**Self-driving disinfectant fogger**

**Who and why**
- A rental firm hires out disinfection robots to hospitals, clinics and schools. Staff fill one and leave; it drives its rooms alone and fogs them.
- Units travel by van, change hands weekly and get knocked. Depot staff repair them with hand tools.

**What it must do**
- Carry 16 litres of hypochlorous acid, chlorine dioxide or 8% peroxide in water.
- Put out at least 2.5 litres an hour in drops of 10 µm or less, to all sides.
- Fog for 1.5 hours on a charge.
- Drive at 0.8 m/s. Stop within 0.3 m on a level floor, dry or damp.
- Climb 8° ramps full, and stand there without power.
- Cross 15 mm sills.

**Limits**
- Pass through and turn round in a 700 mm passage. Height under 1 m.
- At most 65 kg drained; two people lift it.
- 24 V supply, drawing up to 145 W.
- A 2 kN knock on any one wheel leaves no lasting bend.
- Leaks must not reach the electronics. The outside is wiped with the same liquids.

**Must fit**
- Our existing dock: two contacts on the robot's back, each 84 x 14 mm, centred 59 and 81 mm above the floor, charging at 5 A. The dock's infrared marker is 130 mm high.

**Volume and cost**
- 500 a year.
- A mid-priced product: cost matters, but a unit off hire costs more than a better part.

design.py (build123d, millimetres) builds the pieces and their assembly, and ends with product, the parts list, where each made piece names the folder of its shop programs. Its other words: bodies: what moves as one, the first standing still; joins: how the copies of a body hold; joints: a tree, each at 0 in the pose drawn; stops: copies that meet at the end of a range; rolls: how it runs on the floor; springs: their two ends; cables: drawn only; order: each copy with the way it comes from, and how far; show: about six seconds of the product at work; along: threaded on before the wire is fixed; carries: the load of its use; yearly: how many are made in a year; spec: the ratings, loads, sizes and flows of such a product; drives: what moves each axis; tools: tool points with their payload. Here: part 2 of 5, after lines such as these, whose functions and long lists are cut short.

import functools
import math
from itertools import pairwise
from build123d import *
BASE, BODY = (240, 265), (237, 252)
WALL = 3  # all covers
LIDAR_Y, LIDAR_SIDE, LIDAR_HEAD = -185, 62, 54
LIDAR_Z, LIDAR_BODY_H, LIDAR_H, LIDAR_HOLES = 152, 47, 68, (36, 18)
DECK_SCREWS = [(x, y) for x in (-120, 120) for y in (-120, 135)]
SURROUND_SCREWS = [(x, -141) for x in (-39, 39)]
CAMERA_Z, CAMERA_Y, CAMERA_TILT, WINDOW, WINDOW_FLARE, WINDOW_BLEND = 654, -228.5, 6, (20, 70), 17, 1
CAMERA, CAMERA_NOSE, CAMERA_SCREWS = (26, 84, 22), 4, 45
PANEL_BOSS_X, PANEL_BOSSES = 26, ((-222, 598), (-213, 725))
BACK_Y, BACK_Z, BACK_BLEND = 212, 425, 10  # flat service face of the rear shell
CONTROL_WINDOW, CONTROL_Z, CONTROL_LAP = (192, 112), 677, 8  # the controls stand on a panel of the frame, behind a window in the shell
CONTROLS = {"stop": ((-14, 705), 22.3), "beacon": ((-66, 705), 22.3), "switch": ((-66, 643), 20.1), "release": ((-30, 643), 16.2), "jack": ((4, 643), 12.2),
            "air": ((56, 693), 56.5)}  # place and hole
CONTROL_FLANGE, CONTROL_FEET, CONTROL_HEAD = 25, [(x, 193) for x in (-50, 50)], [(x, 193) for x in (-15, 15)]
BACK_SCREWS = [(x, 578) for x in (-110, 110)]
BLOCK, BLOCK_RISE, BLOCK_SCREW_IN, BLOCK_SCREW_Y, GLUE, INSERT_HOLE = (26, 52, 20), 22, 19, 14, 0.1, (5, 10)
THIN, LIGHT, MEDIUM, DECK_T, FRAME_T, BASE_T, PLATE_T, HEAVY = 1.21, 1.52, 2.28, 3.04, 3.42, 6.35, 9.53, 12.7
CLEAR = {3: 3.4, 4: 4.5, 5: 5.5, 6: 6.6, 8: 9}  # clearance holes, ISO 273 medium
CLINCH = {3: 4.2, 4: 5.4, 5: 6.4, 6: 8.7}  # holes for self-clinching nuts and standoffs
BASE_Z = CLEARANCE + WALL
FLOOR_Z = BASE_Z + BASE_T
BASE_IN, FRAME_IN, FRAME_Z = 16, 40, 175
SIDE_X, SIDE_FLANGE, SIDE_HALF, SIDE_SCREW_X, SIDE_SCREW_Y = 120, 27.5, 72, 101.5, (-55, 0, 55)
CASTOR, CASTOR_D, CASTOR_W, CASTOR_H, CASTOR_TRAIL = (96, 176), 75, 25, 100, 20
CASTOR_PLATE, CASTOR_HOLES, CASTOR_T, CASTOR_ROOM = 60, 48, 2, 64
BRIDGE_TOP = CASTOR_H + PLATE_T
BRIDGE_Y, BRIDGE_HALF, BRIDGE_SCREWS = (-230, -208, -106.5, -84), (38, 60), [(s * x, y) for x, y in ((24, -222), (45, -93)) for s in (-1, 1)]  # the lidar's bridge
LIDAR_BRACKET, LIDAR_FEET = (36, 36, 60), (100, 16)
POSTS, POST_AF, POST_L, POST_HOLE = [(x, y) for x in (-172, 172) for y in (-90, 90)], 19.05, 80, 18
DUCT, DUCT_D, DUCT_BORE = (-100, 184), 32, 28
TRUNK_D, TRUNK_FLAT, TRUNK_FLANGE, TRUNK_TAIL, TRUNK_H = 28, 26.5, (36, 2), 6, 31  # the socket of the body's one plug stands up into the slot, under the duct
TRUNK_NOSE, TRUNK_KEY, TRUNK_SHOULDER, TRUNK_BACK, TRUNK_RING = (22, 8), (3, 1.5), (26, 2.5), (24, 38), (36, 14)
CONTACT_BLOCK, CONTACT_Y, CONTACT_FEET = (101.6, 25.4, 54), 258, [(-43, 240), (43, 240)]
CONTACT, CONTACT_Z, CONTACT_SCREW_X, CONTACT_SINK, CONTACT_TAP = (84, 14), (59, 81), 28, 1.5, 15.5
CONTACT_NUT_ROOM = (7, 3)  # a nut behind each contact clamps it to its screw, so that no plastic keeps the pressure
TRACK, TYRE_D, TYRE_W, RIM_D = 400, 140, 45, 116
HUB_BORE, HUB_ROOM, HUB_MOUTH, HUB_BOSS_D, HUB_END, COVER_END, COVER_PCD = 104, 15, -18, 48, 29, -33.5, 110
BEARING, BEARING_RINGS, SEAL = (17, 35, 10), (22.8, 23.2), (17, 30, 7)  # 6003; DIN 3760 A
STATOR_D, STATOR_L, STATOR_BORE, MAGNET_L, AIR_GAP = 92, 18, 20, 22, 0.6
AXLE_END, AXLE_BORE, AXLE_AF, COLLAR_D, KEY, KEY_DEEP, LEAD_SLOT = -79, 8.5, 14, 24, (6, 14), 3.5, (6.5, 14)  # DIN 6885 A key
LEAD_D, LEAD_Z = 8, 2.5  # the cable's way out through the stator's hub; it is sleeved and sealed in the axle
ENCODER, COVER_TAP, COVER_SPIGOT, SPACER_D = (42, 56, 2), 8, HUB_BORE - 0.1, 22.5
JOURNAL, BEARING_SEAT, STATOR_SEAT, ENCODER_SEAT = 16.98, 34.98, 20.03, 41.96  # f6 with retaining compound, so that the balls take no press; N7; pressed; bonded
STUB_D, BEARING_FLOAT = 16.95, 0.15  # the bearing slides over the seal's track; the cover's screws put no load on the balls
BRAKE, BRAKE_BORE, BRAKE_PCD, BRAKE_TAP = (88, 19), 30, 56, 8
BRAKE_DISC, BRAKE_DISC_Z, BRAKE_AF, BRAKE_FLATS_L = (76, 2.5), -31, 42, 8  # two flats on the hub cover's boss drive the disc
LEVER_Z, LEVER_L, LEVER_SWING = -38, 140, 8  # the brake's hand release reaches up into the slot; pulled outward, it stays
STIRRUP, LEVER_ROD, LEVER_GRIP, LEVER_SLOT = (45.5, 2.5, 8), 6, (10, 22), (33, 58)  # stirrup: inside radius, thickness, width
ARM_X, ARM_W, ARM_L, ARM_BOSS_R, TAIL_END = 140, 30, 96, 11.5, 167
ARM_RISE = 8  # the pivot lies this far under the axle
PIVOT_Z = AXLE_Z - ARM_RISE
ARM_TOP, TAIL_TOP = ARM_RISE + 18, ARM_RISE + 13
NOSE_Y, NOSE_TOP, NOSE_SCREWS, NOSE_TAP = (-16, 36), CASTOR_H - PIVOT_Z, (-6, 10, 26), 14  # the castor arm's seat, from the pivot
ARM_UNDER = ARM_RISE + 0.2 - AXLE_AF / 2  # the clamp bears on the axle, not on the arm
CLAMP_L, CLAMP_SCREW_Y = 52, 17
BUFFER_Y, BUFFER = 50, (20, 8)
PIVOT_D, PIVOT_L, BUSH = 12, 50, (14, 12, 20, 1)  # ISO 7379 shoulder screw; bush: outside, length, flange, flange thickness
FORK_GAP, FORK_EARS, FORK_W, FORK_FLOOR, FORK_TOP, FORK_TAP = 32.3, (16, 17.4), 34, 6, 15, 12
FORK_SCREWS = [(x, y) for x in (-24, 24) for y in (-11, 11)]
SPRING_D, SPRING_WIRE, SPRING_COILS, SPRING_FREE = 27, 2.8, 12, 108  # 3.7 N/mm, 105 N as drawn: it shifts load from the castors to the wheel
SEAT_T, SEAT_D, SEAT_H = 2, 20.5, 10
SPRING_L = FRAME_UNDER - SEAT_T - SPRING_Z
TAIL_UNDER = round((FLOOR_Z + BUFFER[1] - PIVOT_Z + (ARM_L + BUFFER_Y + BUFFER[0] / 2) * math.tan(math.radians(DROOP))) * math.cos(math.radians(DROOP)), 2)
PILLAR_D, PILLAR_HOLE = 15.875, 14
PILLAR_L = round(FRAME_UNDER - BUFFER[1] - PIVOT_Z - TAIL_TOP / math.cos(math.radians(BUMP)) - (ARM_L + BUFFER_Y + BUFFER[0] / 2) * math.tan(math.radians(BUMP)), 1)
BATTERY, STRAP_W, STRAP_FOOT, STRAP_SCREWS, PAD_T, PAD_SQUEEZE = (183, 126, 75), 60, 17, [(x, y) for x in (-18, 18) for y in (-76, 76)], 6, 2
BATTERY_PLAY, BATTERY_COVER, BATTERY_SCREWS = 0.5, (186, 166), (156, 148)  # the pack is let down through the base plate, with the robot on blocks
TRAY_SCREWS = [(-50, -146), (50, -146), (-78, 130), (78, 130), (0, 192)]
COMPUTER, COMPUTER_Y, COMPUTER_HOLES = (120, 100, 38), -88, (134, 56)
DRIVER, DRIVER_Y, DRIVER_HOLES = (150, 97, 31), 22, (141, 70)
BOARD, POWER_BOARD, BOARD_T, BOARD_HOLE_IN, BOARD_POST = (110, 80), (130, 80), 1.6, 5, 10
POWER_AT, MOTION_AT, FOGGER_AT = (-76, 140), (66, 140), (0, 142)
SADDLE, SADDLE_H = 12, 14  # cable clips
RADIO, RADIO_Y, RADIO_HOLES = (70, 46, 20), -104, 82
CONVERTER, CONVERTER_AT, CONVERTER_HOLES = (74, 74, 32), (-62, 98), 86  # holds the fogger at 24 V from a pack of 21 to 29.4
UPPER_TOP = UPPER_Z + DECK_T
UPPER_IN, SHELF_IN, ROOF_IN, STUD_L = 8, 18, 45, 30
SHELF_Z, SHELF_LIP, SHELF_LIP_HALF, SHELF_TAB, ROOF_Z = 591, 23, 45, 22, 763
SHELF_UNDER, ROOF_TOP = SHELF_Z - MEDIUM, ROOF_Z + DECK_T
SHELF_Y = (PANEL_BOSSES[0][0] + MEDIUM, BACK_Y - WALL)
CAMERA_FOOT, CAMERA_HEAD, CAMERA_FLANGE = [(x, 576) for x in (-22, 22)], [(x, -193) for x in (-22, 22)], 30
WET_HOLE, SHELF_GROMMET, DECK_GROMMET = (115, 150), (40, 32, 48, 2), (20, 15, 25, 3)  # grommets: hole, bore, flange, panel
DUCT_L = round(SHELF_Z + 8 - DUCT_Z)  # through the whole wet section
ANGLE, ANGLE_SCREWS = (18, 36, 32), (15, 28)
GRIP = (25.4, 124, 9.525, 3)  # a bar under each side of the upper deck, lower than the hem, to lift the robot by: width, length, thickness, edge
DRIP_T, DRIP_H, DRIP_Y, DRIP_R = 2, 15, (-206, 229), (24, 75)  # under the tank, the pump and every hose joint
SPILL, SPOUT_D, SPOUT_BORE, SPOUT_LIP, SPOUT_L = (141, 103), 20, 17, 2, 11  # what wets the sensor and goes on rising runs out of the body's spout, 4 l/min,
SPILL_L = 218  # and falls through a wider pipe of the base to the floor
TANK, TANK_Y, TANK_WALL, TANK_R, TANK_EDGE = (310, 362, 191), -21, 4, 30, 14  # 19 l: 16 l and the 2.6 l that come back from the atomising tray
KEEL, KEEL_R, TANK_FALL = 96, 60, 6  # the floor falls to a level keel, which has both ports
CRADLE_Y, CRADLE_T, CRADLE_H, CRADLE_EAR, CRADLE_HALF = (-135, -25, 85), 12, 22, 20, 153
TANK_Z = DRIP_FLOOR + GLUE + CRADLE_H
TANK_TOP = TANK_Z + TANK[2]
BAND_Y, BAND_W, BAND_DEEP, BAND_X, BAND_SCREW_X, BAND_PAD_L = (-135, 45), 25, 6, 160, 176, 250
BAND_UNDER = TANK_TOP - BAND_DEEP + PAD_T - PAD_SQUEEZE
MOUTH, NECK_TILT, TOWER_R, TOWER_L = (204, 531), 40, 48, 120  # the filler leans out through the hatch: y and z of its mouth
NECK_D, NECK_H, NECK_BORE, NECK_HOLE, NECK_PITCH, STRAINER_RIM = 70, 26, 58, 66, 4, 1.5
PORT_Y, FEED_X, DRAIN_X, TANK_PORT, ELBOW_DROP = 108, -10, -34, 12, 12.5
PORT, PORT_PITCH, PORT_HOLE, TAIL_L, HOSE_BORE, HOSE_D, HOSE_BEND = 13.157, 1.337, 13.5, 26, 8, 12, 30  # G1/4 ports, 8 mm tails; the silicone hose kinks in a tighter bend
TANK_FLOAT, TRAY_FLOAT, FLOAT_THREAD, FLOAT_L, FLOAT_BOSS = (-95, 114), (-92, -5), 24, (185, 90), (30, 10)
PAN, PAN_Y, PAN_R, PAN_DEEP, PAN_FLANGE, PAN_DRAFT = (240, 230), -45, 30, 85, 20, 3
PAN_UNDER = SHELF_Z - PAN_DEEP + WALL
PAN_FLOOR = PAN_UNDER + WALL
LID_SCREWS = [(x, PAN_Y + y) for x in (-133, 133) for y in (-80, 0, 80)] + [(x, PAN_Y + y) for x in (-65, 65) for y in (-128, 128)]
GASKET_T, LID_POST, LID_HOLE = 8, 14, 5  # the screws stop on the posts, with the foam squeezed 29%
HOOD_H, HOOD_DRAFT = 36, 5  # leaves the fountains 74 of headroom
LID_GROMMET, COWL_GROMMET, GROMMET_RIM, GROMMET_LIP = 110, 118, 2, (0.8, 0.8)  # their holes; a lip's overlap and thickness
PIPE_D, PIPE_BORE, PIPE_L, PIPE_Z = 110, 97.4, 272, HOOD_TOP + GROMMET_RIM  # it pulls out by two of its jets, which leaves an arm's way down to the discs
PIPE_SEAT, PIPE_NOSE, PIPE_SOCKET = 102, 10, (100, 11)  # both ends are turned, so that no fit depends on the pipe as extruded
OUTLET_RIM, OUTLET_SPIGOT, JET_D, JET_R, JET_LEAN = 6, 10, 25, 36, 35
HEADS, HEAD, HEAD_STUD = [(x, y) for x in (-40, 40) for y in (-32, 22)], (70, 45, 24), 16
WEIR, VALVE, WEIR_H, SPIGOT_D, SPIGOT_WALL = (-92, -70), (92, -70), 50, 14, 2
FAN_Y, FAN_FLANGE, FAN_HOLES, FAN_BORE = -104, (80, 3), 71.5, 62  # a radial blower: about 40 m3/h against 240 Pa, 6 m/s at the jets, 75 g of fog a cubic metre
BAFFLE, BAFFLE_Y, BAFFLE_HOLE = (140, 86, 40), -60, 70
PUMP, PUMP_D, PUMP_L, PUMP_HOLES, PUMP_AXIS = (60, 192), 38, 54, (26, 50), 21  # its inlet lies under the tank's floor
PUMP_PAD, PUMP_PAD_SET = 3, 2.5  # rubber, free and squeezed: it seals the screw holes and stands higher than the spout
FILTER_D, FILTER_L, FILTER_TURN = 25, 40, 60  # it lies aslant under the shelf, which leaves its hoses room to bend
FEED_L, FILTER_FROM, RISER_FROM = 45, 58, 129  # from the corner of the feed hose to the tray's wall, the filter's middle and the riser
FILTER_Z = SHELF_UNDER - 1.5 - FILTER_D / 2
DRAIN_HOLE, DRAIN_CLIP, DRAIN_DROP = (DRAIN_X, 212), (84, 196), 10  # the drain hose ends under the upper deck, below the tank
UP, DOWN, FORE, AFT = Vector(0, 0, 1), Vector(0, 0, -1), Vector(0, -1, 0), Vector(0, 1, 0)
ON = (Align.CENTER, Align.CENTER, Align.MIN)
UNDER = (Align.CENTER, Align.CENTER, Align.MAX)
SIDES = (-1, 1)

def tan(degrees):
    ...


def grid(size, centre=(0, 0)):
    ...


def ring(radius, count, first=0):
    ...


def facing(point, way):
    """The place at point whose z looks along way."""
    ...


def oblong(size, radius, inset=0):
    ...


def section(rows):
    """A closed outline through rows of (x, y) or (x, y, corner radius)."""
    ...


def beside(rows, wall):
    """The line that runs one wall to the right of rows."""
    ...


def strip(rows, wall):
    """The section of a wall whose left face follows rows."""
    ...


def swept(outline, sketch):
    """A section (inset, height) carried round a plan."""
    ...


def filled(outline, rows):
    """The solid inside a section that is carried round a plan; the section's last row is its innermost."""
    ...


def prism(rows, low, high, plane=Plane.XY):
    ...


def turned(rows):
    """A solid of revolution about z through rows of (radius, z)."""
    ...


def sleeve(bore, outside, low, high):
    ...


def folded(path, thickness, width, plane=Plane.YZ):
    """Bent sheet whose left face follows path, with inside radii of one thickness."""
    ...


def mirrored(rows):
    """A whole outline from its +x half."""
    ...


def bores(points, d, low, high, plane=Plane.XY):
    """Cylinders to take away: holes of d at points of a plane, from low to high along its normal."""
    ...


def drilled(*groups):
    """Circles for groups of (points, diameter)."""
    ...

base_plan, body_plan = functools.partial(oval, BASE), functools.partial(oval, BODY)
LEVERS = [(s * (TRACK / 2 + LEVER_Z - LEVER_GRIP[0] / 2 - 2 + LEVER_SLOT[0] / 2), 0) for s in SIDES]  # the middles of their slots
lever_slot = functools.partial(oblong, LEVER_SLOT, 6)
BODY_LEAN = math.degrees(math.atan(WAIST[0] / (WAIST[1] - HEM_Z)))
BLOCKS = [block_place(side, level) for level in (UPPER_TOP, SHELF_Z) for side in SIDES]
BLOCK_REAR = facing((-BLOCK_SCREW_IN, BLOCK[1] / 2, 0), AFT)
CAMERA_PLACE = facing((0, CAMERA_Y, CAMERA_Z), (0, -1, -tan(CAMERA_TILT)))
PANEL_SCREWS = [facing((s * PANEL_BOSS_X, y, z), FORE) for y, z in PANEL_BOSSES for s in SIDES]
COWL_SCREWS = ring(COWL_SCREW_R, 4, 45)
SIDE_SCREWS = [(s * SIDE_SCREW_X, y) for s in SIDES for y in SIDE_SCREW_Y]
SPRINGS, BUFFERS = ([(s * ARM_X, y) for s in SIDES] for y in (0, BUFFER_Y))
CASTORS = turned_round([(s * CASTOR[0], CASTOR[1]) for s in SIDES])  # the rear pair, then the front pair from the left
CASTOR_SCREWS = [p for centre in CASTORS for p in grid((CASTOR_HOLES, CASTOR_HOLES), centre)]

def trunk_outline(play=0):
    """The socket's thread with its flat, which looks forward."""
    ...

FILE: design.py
def make_frame_top():
    with BuildPart() as plate:
        with BuildSketch():
            make_face(base_plan(FRAME_IN).edges())
            with Locations((0, LIDAR_Y - 20)):
                RectangleRounded(LIDAR_SIDE + 6, LIDAR_SIDE + 46, 6, mode=Mode.SUBTRACT)
            # Hand holes over the electronics: with the skirts off, its plug undone and the four post screws out, the body lifts off by its grips, and then the deck
            with Locations((0, -45), (0, 105)):
                RectangleRounded(170, 130, 20, mode=Mode.SUBTRACT)
            with Locations(*LEVERS):
                add(Face(lever_slot()), mode=Mode.SUBTRACT)
            with Locations(DUCT):
                add(trunk_outline(0.2), mode=Mode.SUBTRACT)
            add(drilled((SIDE_SCREWS + BUFFERS, CLEAR[6]), (POSTS, CLEAR[8]), ([SPILL], DUCT_D + 0.6), (SPRINGS, CLINCH[5]),
                        (DECK_SCREWS + SURROUND_SCREWS, CLINCH[4])), mode=Mode.SUBTRACT)
        extrude(amount=FRAME_T)
    return plate.part


def make_lidar_bracket():
    (width, half, tip), foot, top = LIDAR_BRACKET, MEDIUM, LIDAR_Z - BRIDGE_TOP
    with BuildPart() as bracket:
        add(folded([(-tip, foot), (-half, foot), (-half, top), (half, top), (half, foot), (tip, foot)], MEDIUM, width, Plane.XZ))
        add(bores(grid(LIDAR_FEET), CLEAR[4], 0, top), mode=Mode.SUBTRACT)
        add(bores(grid(LIDAR_HOLES), CLEAR[3], 0, top), mode=Mode.SUBTRACT)
    return bracket.part


STRAP_UNDER = BASE_Z + BATTERY[2] + PAD_T - PAD_SQUEEZE - FLOOR_Z


def make_battery_strap():
    half, top = BATTERY[1] / 2 + BATTERY_PLAY + MEDIUM, STRAP_UNDER + MEDIUM
    with BuildPart() as strap:
        add(folded([(-half - STRAP_FOOT, MEDIUM), (-half, MEDIUM), (-half, top), (half, top), (half, MEDIUM), (half + STRAP_FOOT, MEDIUM)], MEDIUM, STRAP_W))
        add(bores(STRAP_SCREWS, CLEAR[5], 0, MEDIUM), mode=Mode.SUBTRACT)
    return strap.part


def make_battery_cover():
    with BuildPart() as cover:
        with BuildSketch():
            RectangleRounded(*BATTERY_COVER, 8)
            add(drilled((grid(BATTERY_SCREWS), CLEAR[5])), mode=Mode.SUBTRACT)
        extrude(amount=MEDIUM)
    return cover.part


def make_battery_pad():
    with BuildPart() as pad:
        with BuildSketch():
            RectangleRounded(STRAP_W - 4, BATTERY[1] - 12, 4)
        extrude(amount=PAD_T)
    return pad.part


def board_holes(size=BOARD, centre=(0, 0)):
    return grid([side - 2 * BOARD_HOLE_IN for side in size], centre)


BOARD_POSTS, FOGGER_POSTS = board_holes(POWER_BOARD, POWER_AT) + board_holes(BOARD, MOTION_AT), board_holes(BOARD, FOGGER_AT)


def make_electronics_tray():
    narrow = SIDE_X - SIDE_FLANGE - 4
    half = lambda s, wide: [(s * x, y, r) for x, y, r in ((BRIDGE_HALF[1] - 2, -153, 6), (BRIDGE_HALF[1] - 2, -126, 4), (narrow, -124, 6), (narrow, 96, 4), (wide, 96, 6), (wide, 184, 6), (30, 184, 6), (20, 200, 6))]
    with BuildPart() as tray:
        with BuildSketch():
            add(section(half(1, MOTION_AT[0] + BOARD[0] / 2 + 3) + half(-1, POWER_BOARD[0] / 2 - POWER_AT[0] + 3)[::-1]))
            with Locations((0, 86)):
                SlotOverall(150, 16, mode=Mode.SUBTRACT)  # the leads of battery and brakes come up here
            add(drilled((TRAY_SCREWS, CLEAR[4]), (grid(COMPUTER_HOLES, (0, COMPUTER_Y)) + grid(DRIVER_HOLES, (0, DRIVER_Y)), CLINCH[4]), (BOARD_POSTS, CLINCH[3])), mode=Mode.SUBTRACT)
        extrude(amount=MEDIUM)
    return tray.part


def make_board(size=BOARD):
    with BuildPart() as board:
        with BuildSketch():
            RectangleRounded(*size, 3)
            add(drilled((board_holes(size), 3.2)), mode=Mode.SUBTRACT)
        extrude(amount=BOARD_T)
    return board.part


CONTACT_SCREWS = [(s * CONTACT_SCREW_X, z) for z in CONTACT_Z for s in SIDES]


def make_contact_block():
    width, deep, high = CONTACT_BLOCK
    with BuildPart() as block:
        with Locations((0, CONTACT_Y - deep / 2, FLOOR_Z)):
            Box(width, deep, high, align=ON)
        with Locations(*[(0, CONTACT_Y, z) for z in CONTACT_Z]):
            Box(width, 2 * CONTACT_SINK, CONTACT[1] + 0.4, mode=Mode.SUBTRACT)
        add(bores(CONTACT_SCREWS, CLEAR[3], -CONTACT_Y, deep - CONTACT_Y, Plane.XZ), mode=Mode.SUBTRACT)
        add(bores(CONTACT_SCREWS, CONTACT_NUT_ROOM[0], -CONTACT_Y, CONTACT_SINK + CONTACT_NUT_ROOM[1] - CONTACT_Y, Plane.XZ), mode=Mode.SUBTRACT)
        add(bores(CONTACT_FEET, 5, FLOOR_Z, FLOOR_Z + CONTACT_TAP + 1.6), mode=Mode.SUBTRACT)
    return block.part


def make_charging_contact():
    with BuildPart() as contact:
        with BuildSketch():
            RectangleRounded(*CONTACT, 3)
        extrude(amount=DECK_T)
        with Locations(*[(s * CONTACT_SCREW_X, 0, DECK_T) for s in SIDES]):
            CounterSinkHole(CLEAR[3] / 2, 3.36, counter_sink_angle=90)  # ISO 10642 M3
    return contact.part


def hex_pillar(length):
    with BuildPart() as pillar:
        with BuildSketch():
            RegularPolygon(POST_AF / 2, 6, major_radius=False)
        extrude(amount=length)
        for z, way in ((0, DOWN), (length, UP)):
            with Locations(facing((0, 0, z), way)):
                CounterSinkHole(4, 4.5, POST_HOLE, counter_sink_angle=90)  # M8
    return pillar.part


def make_post():
    return hex_pillar(POST_L)


def make_castor_post():
    return hex_pillar(CASTOR_H - FLOOR_Z)


def make_lower_upright():
    return hex_pillar(SHELF_UNDER - UPPER_TOP)


def make_upper_upright():
    return hex_pillar(ROOF_Z - SHELF_Z)


def make_cable_duct():
    return sleeve(DUCT_BORE, DUCT_D, 0, DUCT_L)


def make_spill_pipe():
    return sleeve(DUCT_BORE, DUCT_D, 0, SPILL_L)


def make_spill_spout():
    return sleeve(SPOUT_BORE, SPOUT_D, 0, SPOUT_L)


# ---------------------------------------------------------------- hub motor and suspension
SEAT_END = HUB_ROOM + BEARING[2]
TREAD_EDGE = TYRE_W / 2
COVER_SCREWS = ring(COVER_PCD / 2, 6)
HUB_OUTSIDE = [(0, HUB_END), (HUB_BOSS_D / 2 - 2, HUB_END), (HUB_BOSS_D / 2, HUB_END - 2), (HUB_BOSS_D / 2, TREAD_EDGE), (RIM_D / 2 - 1, TREAD_EDGE), (RIM_D / 2, TREAD_EDGE - 1), (RIM_D / 2, HUB_MOUTH)]
HUB_INSIDE = [(HUB_BORE / 2 + 0.6, HUB_MOUTH), (HUB_BORE / 2, HUB_MOUTH + 0.6), (HUB_BORE / 2, MAGNET_L / 2), (HUB_BORE / 2 - 4, MAGNET_L / 2), (HUB_BORE / 2 - 4, HUB_ROOM),
              (BEARING_SEAT / 2 + 0.6, HUB_ROOM), (BEARING_SEAT / 2, HUB_ROOM + 0.6), (BEARING_SEAT / 2, SEAT_END), (SEAL[1] / 2, SEAT_END), (SEAL[1] / 2, SEAT_END + 1.5), (0, SEAT_END + 1.5)]
COVER_FACE = -HUB_ROOM + ENCODER[2]
COVER_INNER = [(ENCODER_SEAT / 2 - 0.3, COVER_FACE), (ENCODER_SEAT / 2, COVER_FACE - 0.3), (ENCODER_SEAT / 2, -HUB_ROOM), (HUB_BORE / 2 - 0.6, -HUB_ROOM), (COVER_SPIGOT / 2, -HUB_ROOM - 0.6),
               (COVER_SPIGOT / 2, HUB_MOUTH), (RIM_D / 2 - 0.2, HUB_MOUTH), (RIM_D / 2 - 0.2, -TREAD_EDGE)]
COVER_OUTER = [(HUB_BOSS_D / 2 - 1, COVER_END), (HUB_BOSS_D / 2, COVER_END + 1), (HUB_BOSS_D / 2, -TREAD_EDGE)]
COVER_BORE = [(BEARING_SEAT / 2 + 0.5, COVER_FACE), (BEARING_SEAT / 2, COVER_FACE - 0.5), (BEARING_SEAT / 2, -SEAT_END - BEARING_FLOAT), (SEAL[1] / 2, -SEAT_END - BEARING_FLOAT),
              (SEAL[1] / 2, COVER_END + 0.6), (SEAL[1] / 2 + 0.6, COVER_END)]
COLLAR_Z = (-STATOR_L / 2, -STATOR_L / 2 - 3)
AXLE_OUTER = [(JOURNAL / 2 - 0.7, SEAT_END), (JOURNAL / 2, SEAT_END - 0.7), (JOURNAL / 2, HUB_ROOM), (STATOR_SEAT / 2 - 0.4, HUB_ROOM), (STATOR_SEAT / 2, HUB_ROOM - 0.4),
              (STATOR_SEAT / 2, COLLAR_Z[0]), (COLLAR_D / 2, COLLAR_Z[0]), (COLLAR_D / 2, COLLAR_Z[1])]
AXLE_INNER = [(STUB_D / 2 - 1, AXLE_END), (STUB_D / 2, AXLE_END + 1), (STUB_D / 2, -SEAT_END - 1), (JOURNAL / 2, -SEAT_END), (JOURNAL / 2, -HUB_ROOM),
              (STATOR_BORE / 2, -HUB_ROOM), (STATOR_BORE / 2, COLLAR_Z[1])]
FLATS_Z, FLATS_L, AXLE_HOLLOW = ARM_X - TRACK / 2, ARM_W + 0.2, 2
BRAKE_Z, BRAKE_SCREWS = FLATS_Z + ARM_W / 2, [(s * BRAKE_PCD / 2, 0) for s in SIDES]


def make_hub():
    with BuildPart() as hub:
        add(turned(HUB_OUTSIDE + HUB_INSIDE))
        add(bores(COVER_SCREWS, 3, HUB_MOUTH, HUB_MOUTH + COVER_TAP), mode=Mode.SUBTRACT)
    return hub.part


def make_hub_cover():
    with BuildPart() as cover:
        add(turned(COVER_INNER + COVER_OUTER[::-1] + COVER_BORE[::-1]))
        add(bores(COVER_SCREWS, CLEAR[3], -TREAD_EDGE, HUB_MOUTH), mode=Mode.SUBTRACT)
        with Locations(*[(0, s * (BRAKE_AF / 2 + 3), COVER_END) for s in SIDES]):
            Box(HUB_BOSS_D, 6, BRAKE_FLATS_L, align=ON, mode=Mode.SUBTRACT)
    return cover.part


def make_axle():
    with BuildPart() as axle:
        add(turned([(0, SEAT_END), *AXLE_OUTER, *AXLE_INNER[::-1], (AXLE_BORE / 2, AXLE_END), (AXLE_BORE / 2, AXLE_HOLLOW), (0, AXLE_HOLLOW + AXLE_BORE / 2 * tan(20))]))
        with Locations(*[(0, s * (AXLE_AF / 2 + 2), FLATS_Z) for s in SIDES]):
            Box(20, 4, FLATS_L, mode=Mode.SUBTRACT)
        with BuildSketch(Plane.XZ.offset(KEY_DEEP - STATOR_BORE / 2)):
            SlotOverall(KEY[1], KEY[0], rotation=90)
        extrude(amount=-KEY[0], mode=Mode.SUBTRACT)
        with BuildSketch(Plane.XZ):
            SlotOverall(LEAD_SLOT[1], LEAD_SLOT[0], rotation=90)
        extrude(amount=STATOR_BORE, mode=Mode.SUBTRACT)
    return axle.part


def make_tyre():
    outer, inner, edge = TYRE_D / 2, RIM_D / 2 + 0.05, TYRE_D / 2 - TREAD_EDGE * tan(1)
    return turned([(inner, -TREAD_EDGE), (edge, -TREAD_EDGE, 7), (outer, 0), (edge, TREAD_EDGE, 7), (inner, TREAD_EDGE)])

def arm_outline():
    r, (front, back) = ARM_BOSS_R, NOSE_Y
    return section([(front, -r, r - 1), (3, -r, 10), (ARM_L - 38, ARM_UNDER, 12), (ARM_L + 32, ARM_UNDER, 3), (ARM_L + 39, TAIL_UNDER, 6), (TAIL_END, TAIL_UNDER, 2),
                    (TAIL_END, TAIL_TOP, 2), (ARM_L + 36, TAIL_TOP, 6), (ARM_L + 26, ARM_TOP, 6), (back + 14, ARM_TOP, 12), (back + 1, NOSE_TOP, 2), (front, NOSE_TOP, 2)])


AXLE_SLOT = BEARING[0] + 0.1
CLAMP_SCREWS = [(0, s * CLAMP_SCREW_Y) for s in SIDES]


def make_swing_arm():
    with BuildPart() as arm:
        with BuildSketch(Plane.YZ):
            add(arm_outline())
            with Locations((ARM_L, ARM_RISE)):
                Rectangle(AXLE_SLOT, AXLE_AF, mode=Mode.SUBTRACT)
                add(drilled((BRAKE_SCREWS, CLEAR[5])), mode=Mode.SUBTRACT)
        extrude(amount=ARM_W / 2, both=True)
        with Locations(*[facing((s * ARM_W / 2, 0, 0), (s, 0, 0)) for s in SIDES]):
            CounterSinkHole(BUSH[0] / 2, BUSH[0] / 2 + 0.4, counter_sink_angle=90)
        with Locations((0, ARM_L)):
            add(bores(CLAMP_SCREWS, 6, ARM_UNDER, ARM_TOP), mode=Mode.SUBTRACT)
            add(bores([(0, 0)], 5, ARM_RISE, ARM_TOP), mode=Mode.SUBTRACT)
        add(bores([(0, y) for y in NOSE_SCREWS], 8, NOSE_TOP - NOSE_TAP - 2.5, NOSE_TOP), mode=Mode.SUBTRACT)
    return arm.part


def make_castor_arm():
    """The +x one, about the middle of its thickness; turned over, it is the other."""
    (x, y), half, (inner, outer), back = CASTORS[2], CASTOR_PLATE / 2 + 2, (ARM_X + s * ARM_W / 2 for s in SIDES), NOSE_Y[1] + 2 - ARM_L
    outline = [(x - half, y - half, 6), (x + half, y - half, 12), (outer, y + 16, 40), (outer, back, 4), (inner, back, 4), (inner, back - 26, 30), (x - 4, y + half, 20), (x - half, y + half, 6)]
    with BuildPart() as arm:
        with BuildSketch():
            add(section(outline))
            add(drilled(([(ARM_X, at - ARM_L) for at in NOSE_SCREWS], CLEAR[8]), (CASTOR_SCREWS[8:12], 5)), mode=Mode.SUBTRACT)
        extrude(amount=HEAVY / 2, both=True)
    return arm.part


def make_axle_clamp():
    with BuildPart() as clamp:
        with BuildSketch():
            RectangleRounded(ARM_W - 1, CLAMP_L, 4)
            add(drilled((CLAMP_SCREWS, CLEAR[6])), mode=Mode.SUBTRACT)
        extrude(amount=PLATE_T)
    return clamp.part


FORK_FOOT = FLOOR_Z - PIVOT_Z
FORK_X = (-FORK_GAP / 2 - FORK_EARS[0], FORK_GAP / 2 + FORK_EARS[1])


def fork_outline():
    """A fork on the base plate; the arm's boss swings between its ears."""
    gap, floor = FORK_GAP / 2, FORK_FOOT + FORK_FLOOR
    return section([(FORK_X[0], FORK_FOOT, 1), (FORK_X[1], FORK_FOOT, 1), (FORK_X[1], FORK_TOP, 6), (gap, FORK_TOP, 1), (gap, floor, 5), (-gap, floor, 5), (-gap, FORK_TOP, 1), (FORK_X[0], FORK_TOP, 6)])


def make_pivot_block():
    with BuildPart() as block:
        with BuildSketch(Plane.XZ):
            add(fork_outline())
        extrude(amount=FORK_W / 2, both=True)
        add(bores([(0, 0)], PIVOT_D, 0, FORK_X[1], Plane.YZ), mode=Mode.SUBTRACT)
        add(bores([(0, 0)], 10, FORK_X[0], 0, Plane.YZ), mode=Mode.SUBTRACT)
        add(bores(FORK_SCREWS, 6, FORK_FOOT, FORK_FOOT + FORK_TAP + 2), mode=Mode.SUBTRACT)
    return block.part


SEAT_OUTSIDE = [(SEAT_D / 2 - 1.5, SEAT_H), (SEAT_D / 2, SEAT_H - 3), (SEAT_D / 2, SEAT_T), (SPRING_D / 2, SEAT_T), (SPRING_D / 2, 0)]


def make_spring_seat():
    return turned([(CLEAR[5] / 2, SEAT_H), *SEAT_OUTSIDE, (CLEAR[5] / 2, 0)])


def make_spring():
    outer, inner = SPRING_D / 2, SPRING_D / 2 - SPRING_WIRE
    return turned([(inner, 0), (outer, 0), (outer, SPRING_L), (inner, SPRING_L)])


def make_bump_pillar():
    with BuildPart() as pillar:
        Cylinder(PILLAR_D / 2, PILLAR_L, align=ON)
        for z, way in ((0, DOWN), (PILLAR_L, UP)):
            with Locations(facing((0, 0, z), way)):
                CounterSinkHole(3, 3.5, PILLAR_HOLE, counter_sink_angle=90)  # M6
    return pillar.part


# ---------------------------------------------------------------- body frame
ANGLES = [Pos((place * BLOCK_REAR).position.X, BLOCK[1] / 2, place.position.Z - BLOCK_RISE) for place in BLOCKS]
ANGLE_FEET = [(at.position.X, at.position.Y + y) for at in ANGLES for y in ANGLE_SCREWS]
GRIPS = [(at.position.X, 0) for at in ANGLES[:2]]
GRIP_HOLES = [(0, s * (BLOCK[1] / 2 + y)) for s in SIDES for y in ANGLE_SCREWS]  # the rear two screws hold a shell bracket too
BAND_SCREWS = [(s * BAND_SCREW_X, y) for y in BAND_Y for s in SIDES]
CLIP_REACH, CLIP_T = 8, 2.8  # a clip's screw, from what it holds; its tab
FEED_Z = FILTER_Z + FEED_L * tan(PAN_DRAFT)
FEED_PORT = facing((0, PAN_Y + PAN[1] / 2 + WALL - (SHELF_Z - FEED_Z) * tan(PAN_DRAFT), FEED_Z), (0, 1, -tan(PAN_DRAFT)))
FEED_CORNER, FILTER_WAY = Vector(0, FEED_PORT.position.Y + FEED_L, FILTER_Z), AFT.rotate(Axis.Z, -FILTER_TURN)
FILTER = facing(FEED_CORNER + FILTER_WAY * FILTER_FROM, -FILTER_WAY)
FILTER_SCREW = [tuple((FILTER * Pos(FILTER_D / 2 + CLIP_REACH, 0)).position)[:2]]
PUMP_SCREWS = grid(PUMP_HOLES, PUMP)
WET_HOLES = [([DUCT], DUCT_D + 0.3), ([SPILL], SPOUT_D + 0.3), ([DRAIN_HOLE], DECK_GROMMET[0])]  # through the drip tray and the upper deck
pan_plan = functools.partial(oblong, PAN, PAN_R)


def make_shell_bracket():
    width, foot, high = ANGLE
    with BuildPart() as angle:
        add(folded([(foot, 0), (0, 0), (0, high)], MEDIUM, width))
        add(bores([(0, y) for y in ANGLE_SCREWS], CLEAR[4], 0, MEDIUM), mode=Mode.SUBTRACT)
        add(bores([(0, BLOCK_RISE - BLOCK_SCREW_IN * tan(BODY_LEAN))], CLEAR[4], -MEDIUM, 0, Plane.XZ), mode=Mode.SUBTRACT)
    return angle.part


def make_upper_deck():
    with BuildPart() as deck:
        with BuildSketch():
            make_face(body_plan(UPPER_IN).edges())
            add(drilled((POSTS, CLEAR[8]), *WET_HOLES, (BAND_SCREWS, CLINCH[5]), (PUMP_SCREWS, CLINCH[4]), ([(x, y) for x, _ in GRIPS for _, y in GRIP_HOLES], CLEAR[4])), mode=Mode.SUBTRACT)
        extrude(amount=DECK_T)
    return deck.part


def make_lifting_grip():
    width, length, thick, edge = GRIP
    with BuildPart() as grip:
        with BuildSketch(Plane.XZ):
            RectangleRounded(width, thick, edge)
        extrude(amount=length / 2, both=True)
        add(bores(GRIP_HOLES, 4, -thick / 2, thick / 2), mode=Mode.SUBTRACT)
    return grip.part


def make_shelf():
    (front, back), low = SHELF_Y, SHELF_Z - SHELF_LIP
    with BuildPart() as shelf:
        add(folded([(front, low), (front, SHELF_Z), (back, SHELF_Z), (back, low)], MEDIUM, 2 * BODY[0]))
        with BuildSketch(Plane.XY.offset(low)):
            make_face(body_plan(SHELF_IN).edges())
            with Locations((0, (front + back) / 2)):
                Rectangle(2 * BODY[0], back - front - 6 * MEDIUM, mode=Mode.INTERSECT)
            with Locations((0, front)):
                Rectangle(2 * SHELF_LIP_HALF, 20)
            with Locations(*[(x, back) for x, _ in BACK_SCREWS]):
                Rectangle(SHELF_TAB, 20)
            with Locations((0, PAN_Y)):
                RectangleRounded(PAN[0] + 4 * WALL, PAN[1] + 4 * WALL, PAN_R + 2 * WALL, mode=Mode.SUBTRACT)
            add(drilled((POSTS, CLEAR[8]), ([DUCT], DUCT_D + 0.6), ([TANK_FLOAT, WET_HOLE], SHELF_GROMMET[0]), (FILTER_SCREW, CLINCH[5]), (ANGLE_FEET[4:] + CONTROL_FEET, CLINCH[4]),
                        (LID_SCREWS + FOGGER_POSTS, CLINCH[3])), mode=Mode.SUBTRACT)
        extrude(amount=SHELF_LIP, mode=Mode.INTERSECT)
        add(bores(CAMERA_FOOT, CLINCH[4], -front - MEDIUM, -front, Plane.XZ), mode=Mode.SUBTRACT)
        add(bores(BACK_SCREWS, CLINCH[4], -back, MEDIUM - back, Plane.XZ), mode=Mode.SUBTRACT)
    return shelf.part


RADIO_SCREWS = [(s * RADIO_HOLES / 2, RADIO_Y) for s in SIDES]
CONVERTER_SCREWS = [(CONVERTER_AT[0] + s * CONVERTER_HOLES / 2, CONVERTER_AT[1]) for s in SIDES]
RADIO_HOLE = (-85, -55)


def make_top_plate():
    with BuildPart() as plate:
        with BuildSketch():
            make_face(body_plan(ROOF_IN).edges())
            add(drilled((POSTS, CLEAR[8]), ([(0, 0)], PIPE_D + 10), ([RADIO_HOLE], DECK_GROMMET[0]), (CONTROL_HEAD, CLEAR[4]),
                        (COWL_SCREWS + RADIO_SCREWS + CAMERA_HEAD + CONVERTER_SCREWS, CLINCH[4])), mode=Mode.SUBTRACT)
        extrude(amount=DECK_T)
    return plate.part


CONTROL_Y = BACK_Y - WALL - 0.2


def make_control_panel():
    tip, x, half = CONTROL_Y - CONTROL_FLANGE, CONTROL_WINDOW[0] / 2 + CONTROL_LAP, CONTROL_WINDOW[1] / 2 + CONTROL_LAP
    foot, head = CONTROL_FEET[1][0] + 10, CONTROL_HEAD[1][0] + 10
    outline = mirrored([(foot, SHELF_Z), (foot, SHELF_Z + 12, 4), (x, CONTROL_Z - half, 8), (x, CONTROL_Z + half, 8), (head, ROOF_Z - 12, 4), (head, ROOF_Z)])
    with BuildPart() as panel:
        add(folded([(tip, ROOF_Z), (CONTROL_Y, ROOF_Z), (CONTROL_Y, SHELF_Z), (tip, SHELF_Z)], MEDIUM, 2 * x))
        add(prism(outline, -CONTROL_Y, -tip, Plane.XZ), mode=Mode.INTERSECT)
        for at, d in CONTROLS.values():
            add(bores([at], d, -CONTROL_Y, MEDIUM - CONTROL_Y, Plane.XZ), mode=Mode.SUBTRACT)
        add(bores(CONTROL_FEET, CLEAR[4], SHELF_Z, SHELF_Z + MEDIUM), mode=Mode.SUBTRACT)
        add(bores(CONTROL_HEAD, CLINCH[4], ROOF_Z - MEDIUM, ROOF_Z), mode=Mode.SUBTRACT)
    return panel.part


CAMERA_BACK = CAMERA_PLACE * Pos(0, 0, -CAMERA[2])


def make_camera_bracket():
    (low_y, low_z), (high_y, _), back = *PANEL_BOSSES, CAMERA_BACK.position
    step = low_z + 11.5
    path = [(low_y, SHELF_Z - SHELF_LIP), (low_y, step), (back.Y + (back.Z - step) * tan(CAMERA_TILT), step), (high_y, back.Z + (back.Y - high_y) / tan(CAMERA_TILT)),
            (high_y, ROOF_Z), (high_y + CAMERA_FLANGE, ROOF_Z)]
    with BuildPart() as bracket:
        add(folded(path, MEDIUM, 2 * PANEL_BOSS_X + 16))
        with Locations(*PANEL_SCREWS, *[CAMERA_BACK * Pos(0, s * CAMERA_SCREWS / 2) for s in SIDES]):
            Cylinder(CLEAR[3] / 2, 6, mode=Mode.SUBTRACT)
        with Locations(CAMERA_BACK):
            Cylinder(9, 6, mode=Mode.SUBTRACT)  # for the camera's plug
        add(bores(CAMERA_FOOT, CLEAR[4], -low_y - MEDIUM, -low_y, Plane.XZ), mode=Mode.SUBTRACT)
        add(bores(CAMERA_HEAD, CLEAR[4], ROOF_Z - MEDIUM, ROOF_Z), mode=Mode.SUBTRACT)
    return bracket.part


# ---------------------------------------------------------------- tank and fogger
def tub(outline, rows, wall):
    """A formed tub, upside down: its outside follows rows round the plan and closes flat inside the last one."""
    with BuildPart() as shell:
        add(swept(outline, strip(rows, wall)))
        with BuildSketch(Plane.XY.offset(rows[-1][1] - wall)):
            make_face(outline(rows[-1][0]).edges())
        extrude(amount=wall, dir=UP)
    return shell.part


def drip_plan(inset=0):
    (front, rear), (small, large), x = DRIP_Y, DRIP_R, TANK[0] / 2 - inset
    return section(mirrored([(x, front + inset, small - inset), (x, rear - inset, large - inset)])).face().outer_wire()


DRIP_ROWS = [(-DRIP_T - (DRIP_H + 5) * tan(8), -DRIP_H - 5), (-DRIP_T, 0, 6), (8, 0)]
DRIP_HOLES = [([(-x, y) for x, y in points], d) for points, d in (*WET_HOLES, (PUMP_SCREWS, CLEAR[4]))]  # it is drawn upside down
PAN_ROWS = [(-PAN_FLANGE, WALL), (-WALL, WALL, WALL), ((PAN_DEEP - WALL) * tan(PAN_DRAFT) - WALL, PAN_DEEP, 13), (20, PAN_DEEP)]
PAN_PLACE = Pos(0, PAN_Y, SHELF_Z + WALL) * Rot(0, 180, 0)
GROMMET_HOLE = SPIGOT_D + 6
PAN_HOLES = [(HEADS, HEAD_STUD + 0.5), ([WEIR], GROMMET_HOLE), ([VALVE], PORT_HOLE)]


def make_drip_tray():
    with BuildPart() as tray:
        add(tub(drip_plan, DRIP_ROWS, DRIP_T))
        split(bisect_by=Plane.XY.offset(-DRIP_H))
        for points, d in DRIP_HOLES:
            add(bores(points, d, -DRIP_T, 0), mode=Mode.SUBTRACT)
    return tray.part


def tank_rows(half=TANK[0] / 2):
    """The +x half of the tank's cross-section, from the keel up."""
    return [(KEEL / 2, 0, KEEL_R), (half, (TANK[0] - KEEL) / 2 * tan(TANK_FALL), TANK_R), (half, TANK[2], TANK_R)]


def tank_outline(inset=0):
    rows = beside([(0, TANK[2]), *tank_rows()[::-1], (0, 0)], inset)
    return section(mirrored(rows[1:-1])).face().outer_wire()


TANK_PLACE = Pos(0, TANK_Y, TANK_Z)
NECK_WAY = Vector(0, tan(NECK_TILT), 1).normalized()
NECK_TOP = facing((0, *MOUTH), NECK_WAY)
NECK_FOOT = NECK_TOP * Pos(0, 0, -NECK_H)


def tank_body(wall):
    """The tank about the middle of its keel: its outside (0) or its room (one wall)."""
    half, floor, r = TANK[1] / 2, TANK[2] - BAND_DEEP, TOWER_R - wall
    with BuildPart() as body:
        with Locations(Rot(90, 0, 0)):
            add(filled(tank_outline, beside([(20, -half), (0, -half, TANK_EDGE), (0, half, TANK_EDGE), (20, half)], wall)))
        for y in (y - TANK_Y for y in BAND_Y):
            groove = [(y - BAND_W / 2 - 14, floor + 12), (y - BAND_W / 2 - 2, floor, 3), (y + BAND_W / 2 + 2, floor, 3), (y + BAND_W / 2 + 14, floor + 12)]
            add(prism(beside(groove, wall), -TANK[0], TANK[0], Plane.YZ), mode=Mode.SUBTRACT)
        with Locations(TANK_PLACE.inverse() * NECK_FOOT):
            add(turned([(0, -TOWER_L), (r, -TOWER_L), (r, -wall, 5.5 - wall), (0, -wall)]))
    return body.part


TANK_HOLES = [([WEIR, VALVE], GROMMET_HOLE), ([TANK_FLOAT], FLOAT_BOSS[0])]
TANK_PORTS = [(FEED_X, PORT_Y), (DRAIN_X, PORT_Y)]


def make_tank():
    with BuildPart() as tank:
        add(tank_body(0))
        add(tank_body(TANK_WALL), mode=Mode.SUBTRACT)
        with Locations((0, -TANK_Y)):
            for points, d in TANK_HOLES:
                add(bores(points, d, TANK[2] - 2 * TANK_WALL, TANK[2]), mode=Mode.SUBTRACT)
            add(bores(TANK_PORTS, TANK_PORT, 0, TANK_WALL), mode=Mode.SUBTRACT)
        with Locations(TANK_PLACE.inverse() * NECK_FOOT):
            Cylinder(NECK_HOLE / 2, 2 * TANK_WALL, mode=Mode.SUBTRACT)
    return tank.part


def cradle_outline():
    """Its ears follow the tank's corners and hold it sideways; spills pass through two arches."""
    with BuildSketch() as outline:
        add(section(mirrored([(CRADLE_HALF - 6, -CRADLE_H, 2), (CRADLE_HALF, 0, 10), (CRADLE_HALF, CRADLE_EAR)])))
        add(section(mirrored(tank_rows(TANK[0] / 2 + 0.5))), mode=Mode.SUBTRACT)
        with Locations(*[(s * KEEL, -CRADLE_H) for s in SIDES]):
            Circle(8, mode=Mode.SUBTRACT)
    return outline.sketch


def make_tank_cradle():
    with BuildPart() as cradle:
        with BuildSketch():
            add(cradle_outline())
        extrude(amount=CRADLE_T / 2, both=True)
    return cradle.part


def make_tank_band():
    half, top, tip = BAND_X + LIGHT, BAND_UNDER + LIGHT - UPPER_TOP, BAND_SCREW_X + 9
    with BuildPart() as band:
        add(folded([(-tip, LIGHT), (-half, LIGHT), (-half, top), (half, top), (half, LIGHT), (tip, LIGHT)], LIGHT, BAND_W, Plane.XZ))
        add(bores([(s * BAND_SCREW_X, 0) for s in SIDES], CLEAR[5], 0, LIGHT), mode=Mode.SUBTRACT)
    return band.part


def make_band_pad():
    with BuildPart() as pad:
        with BuildSketch():
            RectangleRounded(BAND_PAD_L, BAND_W - 2, 4)
        extrude(amount=PAD_T)
    return pad.part


def make_pump_pad():
    with BuildPart() as pad:
        with BuildSketch():
            RectangleRounded(PUMP_HOLES[0] + 12, PUMP_HOLES[1] + 12, 3)
            add(drilled((grid(PUMP_HOLES), CLEAR[4])), mode=Mode.SUBTRACT)
        extrude(amount=PUMP_PAD)
    return pad.part


def on_pan(points):
    return [(-x, y - PAN_Y) for x, y in points]


def make_atomising_tray():
    with BuildPart() as pan:
        add(tub(pan_plan, PAN_ROWS, WALL))
        for points, d in PAN_HOLES + [(LID_SCREWS, LID_HOLE)]:
            add(bores(on_pan(points), d, 0, PAN_DEEP), mode=Mode.SUBTRACT)
        with Locations(PAN_PLACE.inverse() * FEED_PORT):
            Cylinder(PORT_HOLE / 2, 3 * WALL, mode=Mode.SUBTRACT)
    return pan.part


def lid_outline():
    with BuildSketch() as outline:
        with Locations((0, PAN_Y)):
            RectangleRounded(PAN[0] + 2 * PAN_FLANGE, PAN[1] + 2 * PAN_FLANGE, PAN_R + PAN_FLANGE)
    return outline.sketch


def make_lid_gasket():
    with BuildPart() as gasket:
        with BuildSketch():
            add(lid_outline())
            with Locations((0, PAN_Y)):
                RectangleRounded(PAN[0] + 10, PAN[1] + 10, PAN_R + 5, mode=Mode.SUBTRACT)
            add(drilled((LID_SCREWS, LID_HOLE)), mode=Mode.SUBTRACT)
        extrude(amount=GASKET_T)
    return gasket.part


LID_ROWS = [(-PAN_FLANGE, WALL), (-WALL, WALL, WALL), (HOOD_H * tan(HOOD_DRAFT) - WALL, HOOD_H + WALL, 10), (20, HOOD_H + WALL)]
FAN_SCREWS = grid((FAN_HOLES, FAN_HOLES), (0, FAN_Y))
LID_HOLES = [([(0, 0)], LID_GROMMET), ([(0, FAN_Y)], FAN_BORE), ([TRAY_FLOAT], FLOAT_THREAD + 0.5)]


def make_tray_lid():
    with BuildPart() as lid:
        with Locations((0, PAN_Y)):
            add(tub(pan_plan, LID_ROWS, WALL))
        with BuildSketch():
            add(drilled(*LID_HOLES, (LID_SCREWS, LID_HOLE), (FAN_SCREWS, CLEAR[4])))
        extrude(amount=HOOD_H + WALL, mode=Mode.SUBTRACT)
    return lid.part


def make_baffle():
    width, length, drop = BAFFLE
    with BuildPart() as baffle:
        add(folded([(BAFFLE_Y - length, 0), (BAFFLE_Y, 0), (BAFFLE_Y, -drop)], THIN, width))
        add(bores([(0, FAN_Y)], BAFFLE_HOLE, -THIN, 0), mode=Mode.SUBTRACT)
        add(bores(FAN_SCREWS, CLEAR[4], -THIN, 0), mode=Mode.SUBTRACT)
    return baffle.part


PIPE_FOOT = [(PIPE_SEAT / 2 - 0.8, -PIPE_NOSE), (PIPE_SEAT / 2, 3 - PIPE_NOSE), (PIPE_SEAT / 2, 0), (PIPE_D / 2 - 1.5, 0), (PIPE_D / 2, 1.5)]
PIPE_HEAD = [(PIPE_SOCKET[0] / 2 + 0.6, PIPE_L), (PIPE_SOCKET[0] / 2, PIPE_L - 1), (PIPE_SOCKET[0] / 2, PIPE_L - PIPE_SOCKET[1]), (PIPE_BORE / 2, PIPE_L - PIPE_SOCKET[1])]
WEIR_Z = TANK_TOP - 18
WEIR_L, WEIR_COLLAR = round(PAN_FLOOR + WEIR_H - WEIR_Z), (25, 21, round(PAN_UNDER - 3 - WEIR_Z, 1))  # collar: across, from and to
WEIR_LOW = [(SPIGOT_D / 2 - 1, 0), (SPIGOT_D / 2, 4), (SPIGOT_D / 2, WEIR_COLLAR[1]), (WEIR_COLLAR[0] / 2, WEIR_COLLAR[1])]
WEIR_HIGH = [(SPIGOT_D / 2 - 1, WEIR_L), (SPIGOT_D / 2, WEIR_L - 4), (SPIGOT_D / 2, WEIR_COLLAR[2]), (WEIR_COLLAR[0] / 2, WEIR_COLLAR[2])]


def make_mist_pipe():
    """Its shoulder stands on the lid's grommet, at z = 0."""
    return turned([(PIPE_BORE / 2, -PIPE_NOSE), *PIPE_FOOT, (PIPE_D / 2, PIPE_L), *PIPE_HEAD])


def make_standpipe():
    """Its collar lies between the grommets of tank and tray, and so sets the weir's height."""
    bore = SPIGOT_D / 2 - SPIGOT_WALL
    return turned([(bore, 0), *WEIR_LOW, *WEIR_HIGH[::-1], (bore, WEIR_L)])


SPIGOT_R = PIPE_SOCKET[0] / 2 - 0.05
OUTLET_SIDE = [(SPIGOT_R - 1, -OUTLET_SPIGOT), (SPIGOT_R, 1 - OUTLET_SPIGOT), (SPIGOT_R, 0), (PIPE_D / 2, 0)]
OUTLET_TOP = [(PIPE_D / 2 - 0.5, OUTLET_RIM), (PIPE_D / 2, OUTLET_RIM - 0.5), (PIPE_D / 2, 0)]
JETS = [facing((x, y, OUTLET_RIM), Vector(x, y).normalized() * tan(JET_LEAN) + UP) for x, y in ring(JET_R, 4, 45)]
JET_DEEP = 30


def make_mist_outlet():
    with BuildPart() as outlet:
        add(turned([(0, -OUTLET_SPIGOT), *OUTLET_SIDE, *OUTLET_TOP[-2::-1], (0, OUTLET_RIM)]))
        with Locations(*JETS):
            Cylinder(JET_D / 2, 2 * JET_DEEP, mode=Mode.SUBTRACT)
    return outlet.part


# ---------------------------------------------------------------- standard parts
HEADS_4762 = {5: (8.5, 4), 6: (10, 5), 8: (13, 6)}  # head diameter, key
HEADS_7380 = {3: (5.7, 2), 4: (7.6, 2.5), 5: (9.5, 3), 6: (10.5, 4), 8: (14, 5)}
TERMINAL_T, TERMINAL_L = 0.75, 15


def hexagon(across, low, high):
    return prism(ring(across / math.sqrt(3), 6), low, high)


def screw(d, length, head, key):
    top = head[-1][1]
    with BuildPart() as part:
        add(turned([(0, -length), (0.4 * d, -length), (d / 2, 0.1 * d - length), *head, (0, top)]))
        add(hexagon(key, top - 0.35 * d, top), mode=Mode.SUBTRACT)
    return part.part


@functools.cache
def cap_screw(d, length):
    across, key = HEADS_4762[d]
    return screw(d, length, [(d / 2, 0), (across / 2, 0), (across / 2, 0.9 * d), (across / 2 - 0.1 * d, d)], key)


@functools.cache
def button_screw(d, length):
    across, key = HEADS_7380[d]
    return screw(d, length, [(d / 2, 0), (across / 2, 0), (across / 2, 0.09 * d), (0.38 * across, 0.37 * d), (0.65 * key, 0.55 * d)], key)


def make_contact_screw():
    return screw(3, 35, [(1.5, -1.86), (3.36, 0)], 2)


def make_tapping_screw():
    with BuildPart() as part:
        add(turned([(0, -9.5), (0.3, -9.5), (1.45, -7.2), (1.45, 0), (2.75, 0), (2.75, 1.4), (1.8, 2.4), (0, 2.4)]))
        with Locations(*[Location((0, 0, 2.4), (0, 0, turn)) for turn in (0, 90)]):
            Box(3, 0.7, 2.6, mode=Mode.SUBTRACT)
    return part.part


@functools.cache
def nut(d, across, high):
    with BuildPart() as part:
        add(hexagon(across, 0, high))
        Cylinder(d / 2, high, align=ON, mode=Mode.SUBTRACT)
    return part.part


def lock_nut(d, across, metal, high):
    """ISO 10511."""
    with BuildPart() as part:
        add(nut(d, across, metal))
        add(turned([(d / 2, metal), (0.47 * across, metal), (0.4 * across, high), (d / 2, high)]))
    return part.part


def clinch_nut(d, body, high):
    return turned([(d / 2, -0.9), (CLINCH[d] / 2, -0.9), (CLINCH[d] / 2, 0), (body / 2, 0), (body / 2, high), (d / 2, high)])


def cable_grommet(hole, bore, flange, panel):
    return turned([(bore / 2, 2), (flange / 2, 2, 1), (flange / 2, 0), (hole / 2, 0), (hole / 2, -panel), (hole / 2 + 1, -panel), (hole / 2 - 1, -panel - 3), (bore / 2, -panel - 3)])


def make_cable_clip():
    """The cable runs along y."""
    with BuildPart() as clip:
        Box(SADDLE, SADDLE, 1.5, align=ON)
        Box(3, 5, SADDLE_H - 3, align=ON)
        with Locations(facing((0, 0, SADDLE_H), AFT)):
            add(sleeve(5.2, 8, -2.5, 2.5))
    return clip.part


def make_ring_terminal():
    with BuildPart() as terminal:
        with BuildSketch():
            Circle(2.85)
            Rectangle(6, 2.8, align=(Align.MIN, Align.CENTER))
            Circle(1.6, mode=Mode.SUBTRACT)
        extrude(amount=TERMINAL_T)
        with Locations(facing((0, 0, 1.65), (1, 0, 0))):
            add(turned([(0, 5), (2.15, 5), (2.15, TERMINAL_L), (1.5, TERMINAL_L), (1.5, 9), (0, 9)]))
    return terminal.part


@functools.cache
def standoff(d, across, high):
    with BuildPart() as part:
        add(hexagon(across, 0, high))
        Cylinder(d / 2, 2 * d, align=UNDER)
        with Locations((0, 0, high)):
            Hole(d / 2, min(high - 1.5, 8))
    return part.part


def make_stud():
    return turned([(0, -STUD_L), (3.4, -STUD_L), (4, 0.6 - STUD_L), (4, -0.6), (3.4, 0), (0, 0)])

def make_pivot_screw():
    r = PIVOT_D / 2 - 0.015
    with BuildPart() as part:
        add(turned([(0, -16), (4.2, -16), (5, -15.2), (5, -3), (4, -3), (4, 0), (r, 0), (r, PIVOT_L), (9, PIVOT_L), (9, PIVOT_L + 7), (8, PIVOT_L + 8), (0, PIVOT_L + 8)]))
        add(hexagon(6, PIVOT_L + 3, PIVOT_L + 8), mode=Mode.SUBTRACT)
    return part.part


def make_pivot_bush():
    (outside, length, flange, thick), r = BUSH, PIVOT_D / 2 + 0.02
    return turned([(r, thick - length), (outside / 2 - 0.4, thick - length), (outside / 2 + 0.02, thick - length + 0.8), (outside / 2 + 0.02, 0), (flange / 2, 0), (flange / 2, thick), (r, thick)])


def make_buffer():
    return turned([(0, -6), (3, -6), (3, 0), (BUFFER[0] / 2, 0), (BUFFER[0] / 2, BUFFER[1]), (0, BUFFER[1])])


def make_key():
    with BuildPart() as key:
        with BuildSketch(Plane.XZ.offset(KEY_DEEP - STATOR_BORE / 2)):
            SlotOverall(KEY[1], KEY[0], rotation=90)
        extrude(amount=-KEY[0])
    return key.part


def make_wheel_seal():
    (shaft, outside, wide), r = SEAL, SEAL[0] / 2
    return turned([(r + 1.5, 0), (outside / 2, 0), (outside / 2, wide), (outside / 2 - 1.5, wide), (outside / 2 - 1.5, 1.5), (r + 2.5, 1.5), (r + 2, wide - 1), (r + 0.8, wide - 1), (r - 0.2, wide - 2.5)])


# ---------------------------------------------------------------- bought units of the base
def make_stator():
    r = STATOR_D / 2
    with BuildPart() as stator:
        add(turned([(STATOR_BORE / 2, -STATOR_L / 2), (16, -STATOR_L / 2), (16, -2), (r - 18, -2), (r - 18, -STATOR_L / 2), (r, -STATOR_L / 2), (r, STATOR_L / 2),
                    (r - 18, STATOR_L / 2), (r - 18, 2), (16, 2), (16, STATOR_L / 2), (STATOR_BORE / 2, STATOR_L / 2)]))
        with PolarLocations(r - 6, 18, 10):
            Box(14, 2, STATOR_L, mode=Mode.SUBTRACT)  # slots
        with PolarLocations(r - 8.5, 18):
            Box(11, 9, STATOR_L + 8)  # coils
        with Locations((0, STATOR_BORE / 2)):
            Box(KEY[0] + 0.04, 5.6, STATOR_L, mode=Mode.SUBTRACT)
        with Locations((0, -STATOR_BORE / 2)):
            Box(LEAD_SLOT[0], 8, STATOR_L, mode=Mode.SUBTRACT)
        add(bores([(0, LEAD_Z)], LEAD_D, 0, r - 22, Plane.XZ), mode=Mode.SUBTRACT)  # the cable comes out to the terminals
    return stator.part


def make_magnet_ring():
    inner = STATOR_D / 2 + AIR_GAP
    with BuildPart() as rotor:
        add(sleeve(2 * inner, HUB_BORE - 0.06, -MAGNET_L / 2, MAGNET_L / 2))
        with PolarLocations(inner, 20):
            Box(5, 1.5, MAGNET_L, mode=Mode.SUBTRACT)  # between the twenty magnets
    return rotor.part


def make_encoder_reader():
    with BuildPart() as reader:
        with Locations((22.5, 0, -2)):
            Box(9, 14, -2 - COVER_FACE - 0.6, align=UNDER)
    return reader.part


BRAKE_LEAD = (24, 32)  # from the axle: forward and up


def make_brake_body():
    (outside, long), (disc, thick) = BRAKE, BRAKE_DISC
    with BuildPart() as body:
        add(sleeve(BRAKE_BORE, outside, BRAKE_Z, BRAKE_Z + long))
        add(bores([(0, 0)], HUB_BOSS_D + 4, COVER_END - 1, BRAKE_Z + long), mode=Mode.SUBTRACT)
        add(bores([(0, 0)], disc + 2, BRAKE_DISC_Z - 0.2, BRAKE_DISC_Z + thick + 0.2), mode=Mode.SUBTRACT)
        add(bores(BRAKE_SCREWS, 5, BRAKE_Z, BRAKE_Z + BRAKE_TAP), mode=Mode.SUBTRACT)
        add(lever_pins(0.1), mode=Mode.SUBTRACT)
    return body.part


def lever_pins(play=0):
    with BuildPart() as pins:
        with Locations(*[facing((s * (BRAKE[0] / 2 - 4 - play), 0, LEVER_Z), (s, 0, 0)) for s in SIDES]):
            Cylinder((LEVER_ROD + play) / 2, 7, align=ON)
    return pins.part


def make_release_lever():
    (r, thick, wide), (grip, long) = STIRRUP, LEVER_GRIP
    with BuildPart() as lever:
        with BuildSketch(Plane.XY.offset(LEVER_Z)):
            with Locations((0, -r)):
                SlotCenterToCenter(2 * r, 2 * (r + thick), rotation=90)
                SlotCenterToCenter(2 * r, 2 * r, rotation=90, mode=Mode.SUBTRACT)
            with Locations((0, -LEVER_ROD)):
                Rectangle(4 * r, 2 * r, align=(Align.CENTER, Align.MIN), mode=Mode.INTERSECT)
        extrude(amount=wide / 2, both=True)
        add(lever_pins())
        with Locations(facing((0, 0, LEVER_Z), AFT)):
            add(turned([(0, r + 1), (LEVER_ROD / 2, r + 1), (LEVER_ROD / 2, LEVER_L - long), (grip / 2, LEVER_L - long), (grip / 2, LEVER_L, 3), (0, LEVER_L)]))
    return lever.part


def make_brake_disc():
    with BuildSketch() as seat:
        Circle(HUB_BOSS_D / 2 + 0.1)
        Rectangle(BRAKE_DISC[0], BRAKE_AF + 0.2, mode=Mode.INTERSECT)
    with BuildPart() as disc:
        with BuildSketch(Plane.XY.offset(BRAKE_DISC_Z)):
            Circle(BRAKE_DISC[0] / 2)
            add(seat.sketch, mode=Mode.SUBTRACT)
        extrude(amount=BRAKE_DISC[1])
    return disc.part


def trunk_nose(play=0):
    """The plug's nose with its keyway, under z = 0."""
    (across, long), (wide, deep) = TRUNK_NOSE, TRUNK_KEY
    with BuildPart() as nose:
        Cylinder(across / 2 + play, long + 5 * play, align=UNDER)
        with Locations((0, across / 2)):
            Box(wide - 2 * play, 2 * (deep - play), 2 * long, align=UNDER, mode=Mode.SUBTRACT)
    return nose.part


def make_trunk_socket():
    """Its flange lies on the frame top, at z = 0."""
    (flange, thick), r = TRUNK_FLANGE, TRUNK_D / 2
    with BuildPart() as socket:
        with BuildSketch():
            add(trunk_outline())
        extrude(amount=-FRAME_T - TRUNK_TAIL)
        add(turned([(0, 0), (flange / 2, 0), (flange / 2, thick), (r, thick), (r, TRUNK_H - 0.5), (r - 0.5, TRUNK_H), (0, TRUNK_H)]))
        with Locations((0, 0, TRUNK_H)):
            add(trunk_nose(0.1), mode=Mode.SUBTRACT)
    return socket.part


def make_trunk_plug():
    """Its shoulder lies on the socket, at z = 0; its back has 2 of play in the duct, and slides up into it when it is undone."""
    (shoulder, thick), (back, long) = TRUNK_SHOULDER, TRUNK_BACK
    with BuildPart() as plug:
        add(trunk_nose())
        add(turned([(0, 0), (shoulder / 2, 0), (shoulder / 2, thick), (back / 2, thick), (back / 2, long - 1), (back / 2 - 1, long), (0, long)]))
    return plug.part


def make_coupling_ring():
    (across, high), low, lip = TRUNK_RING, -TRUNK_NOSE[1], TRUNK_BACK[0] / 2 + 0.2
    with BuildPart() as coupling:
        add(turned([(TRUNK_D / 2, low), (across / 2, low), (across / 2, low + high, 1), (lip, low + high), (lip, TRUNK_SHOULDER[1]), (TRUNK_D / 2, TRUNK_SHOULDER[1])]))
        add(bores(ring(across / 2 + 1, 12), 4, low, low + high), mode=Mode.SUBTRACT)
    return coupling.part
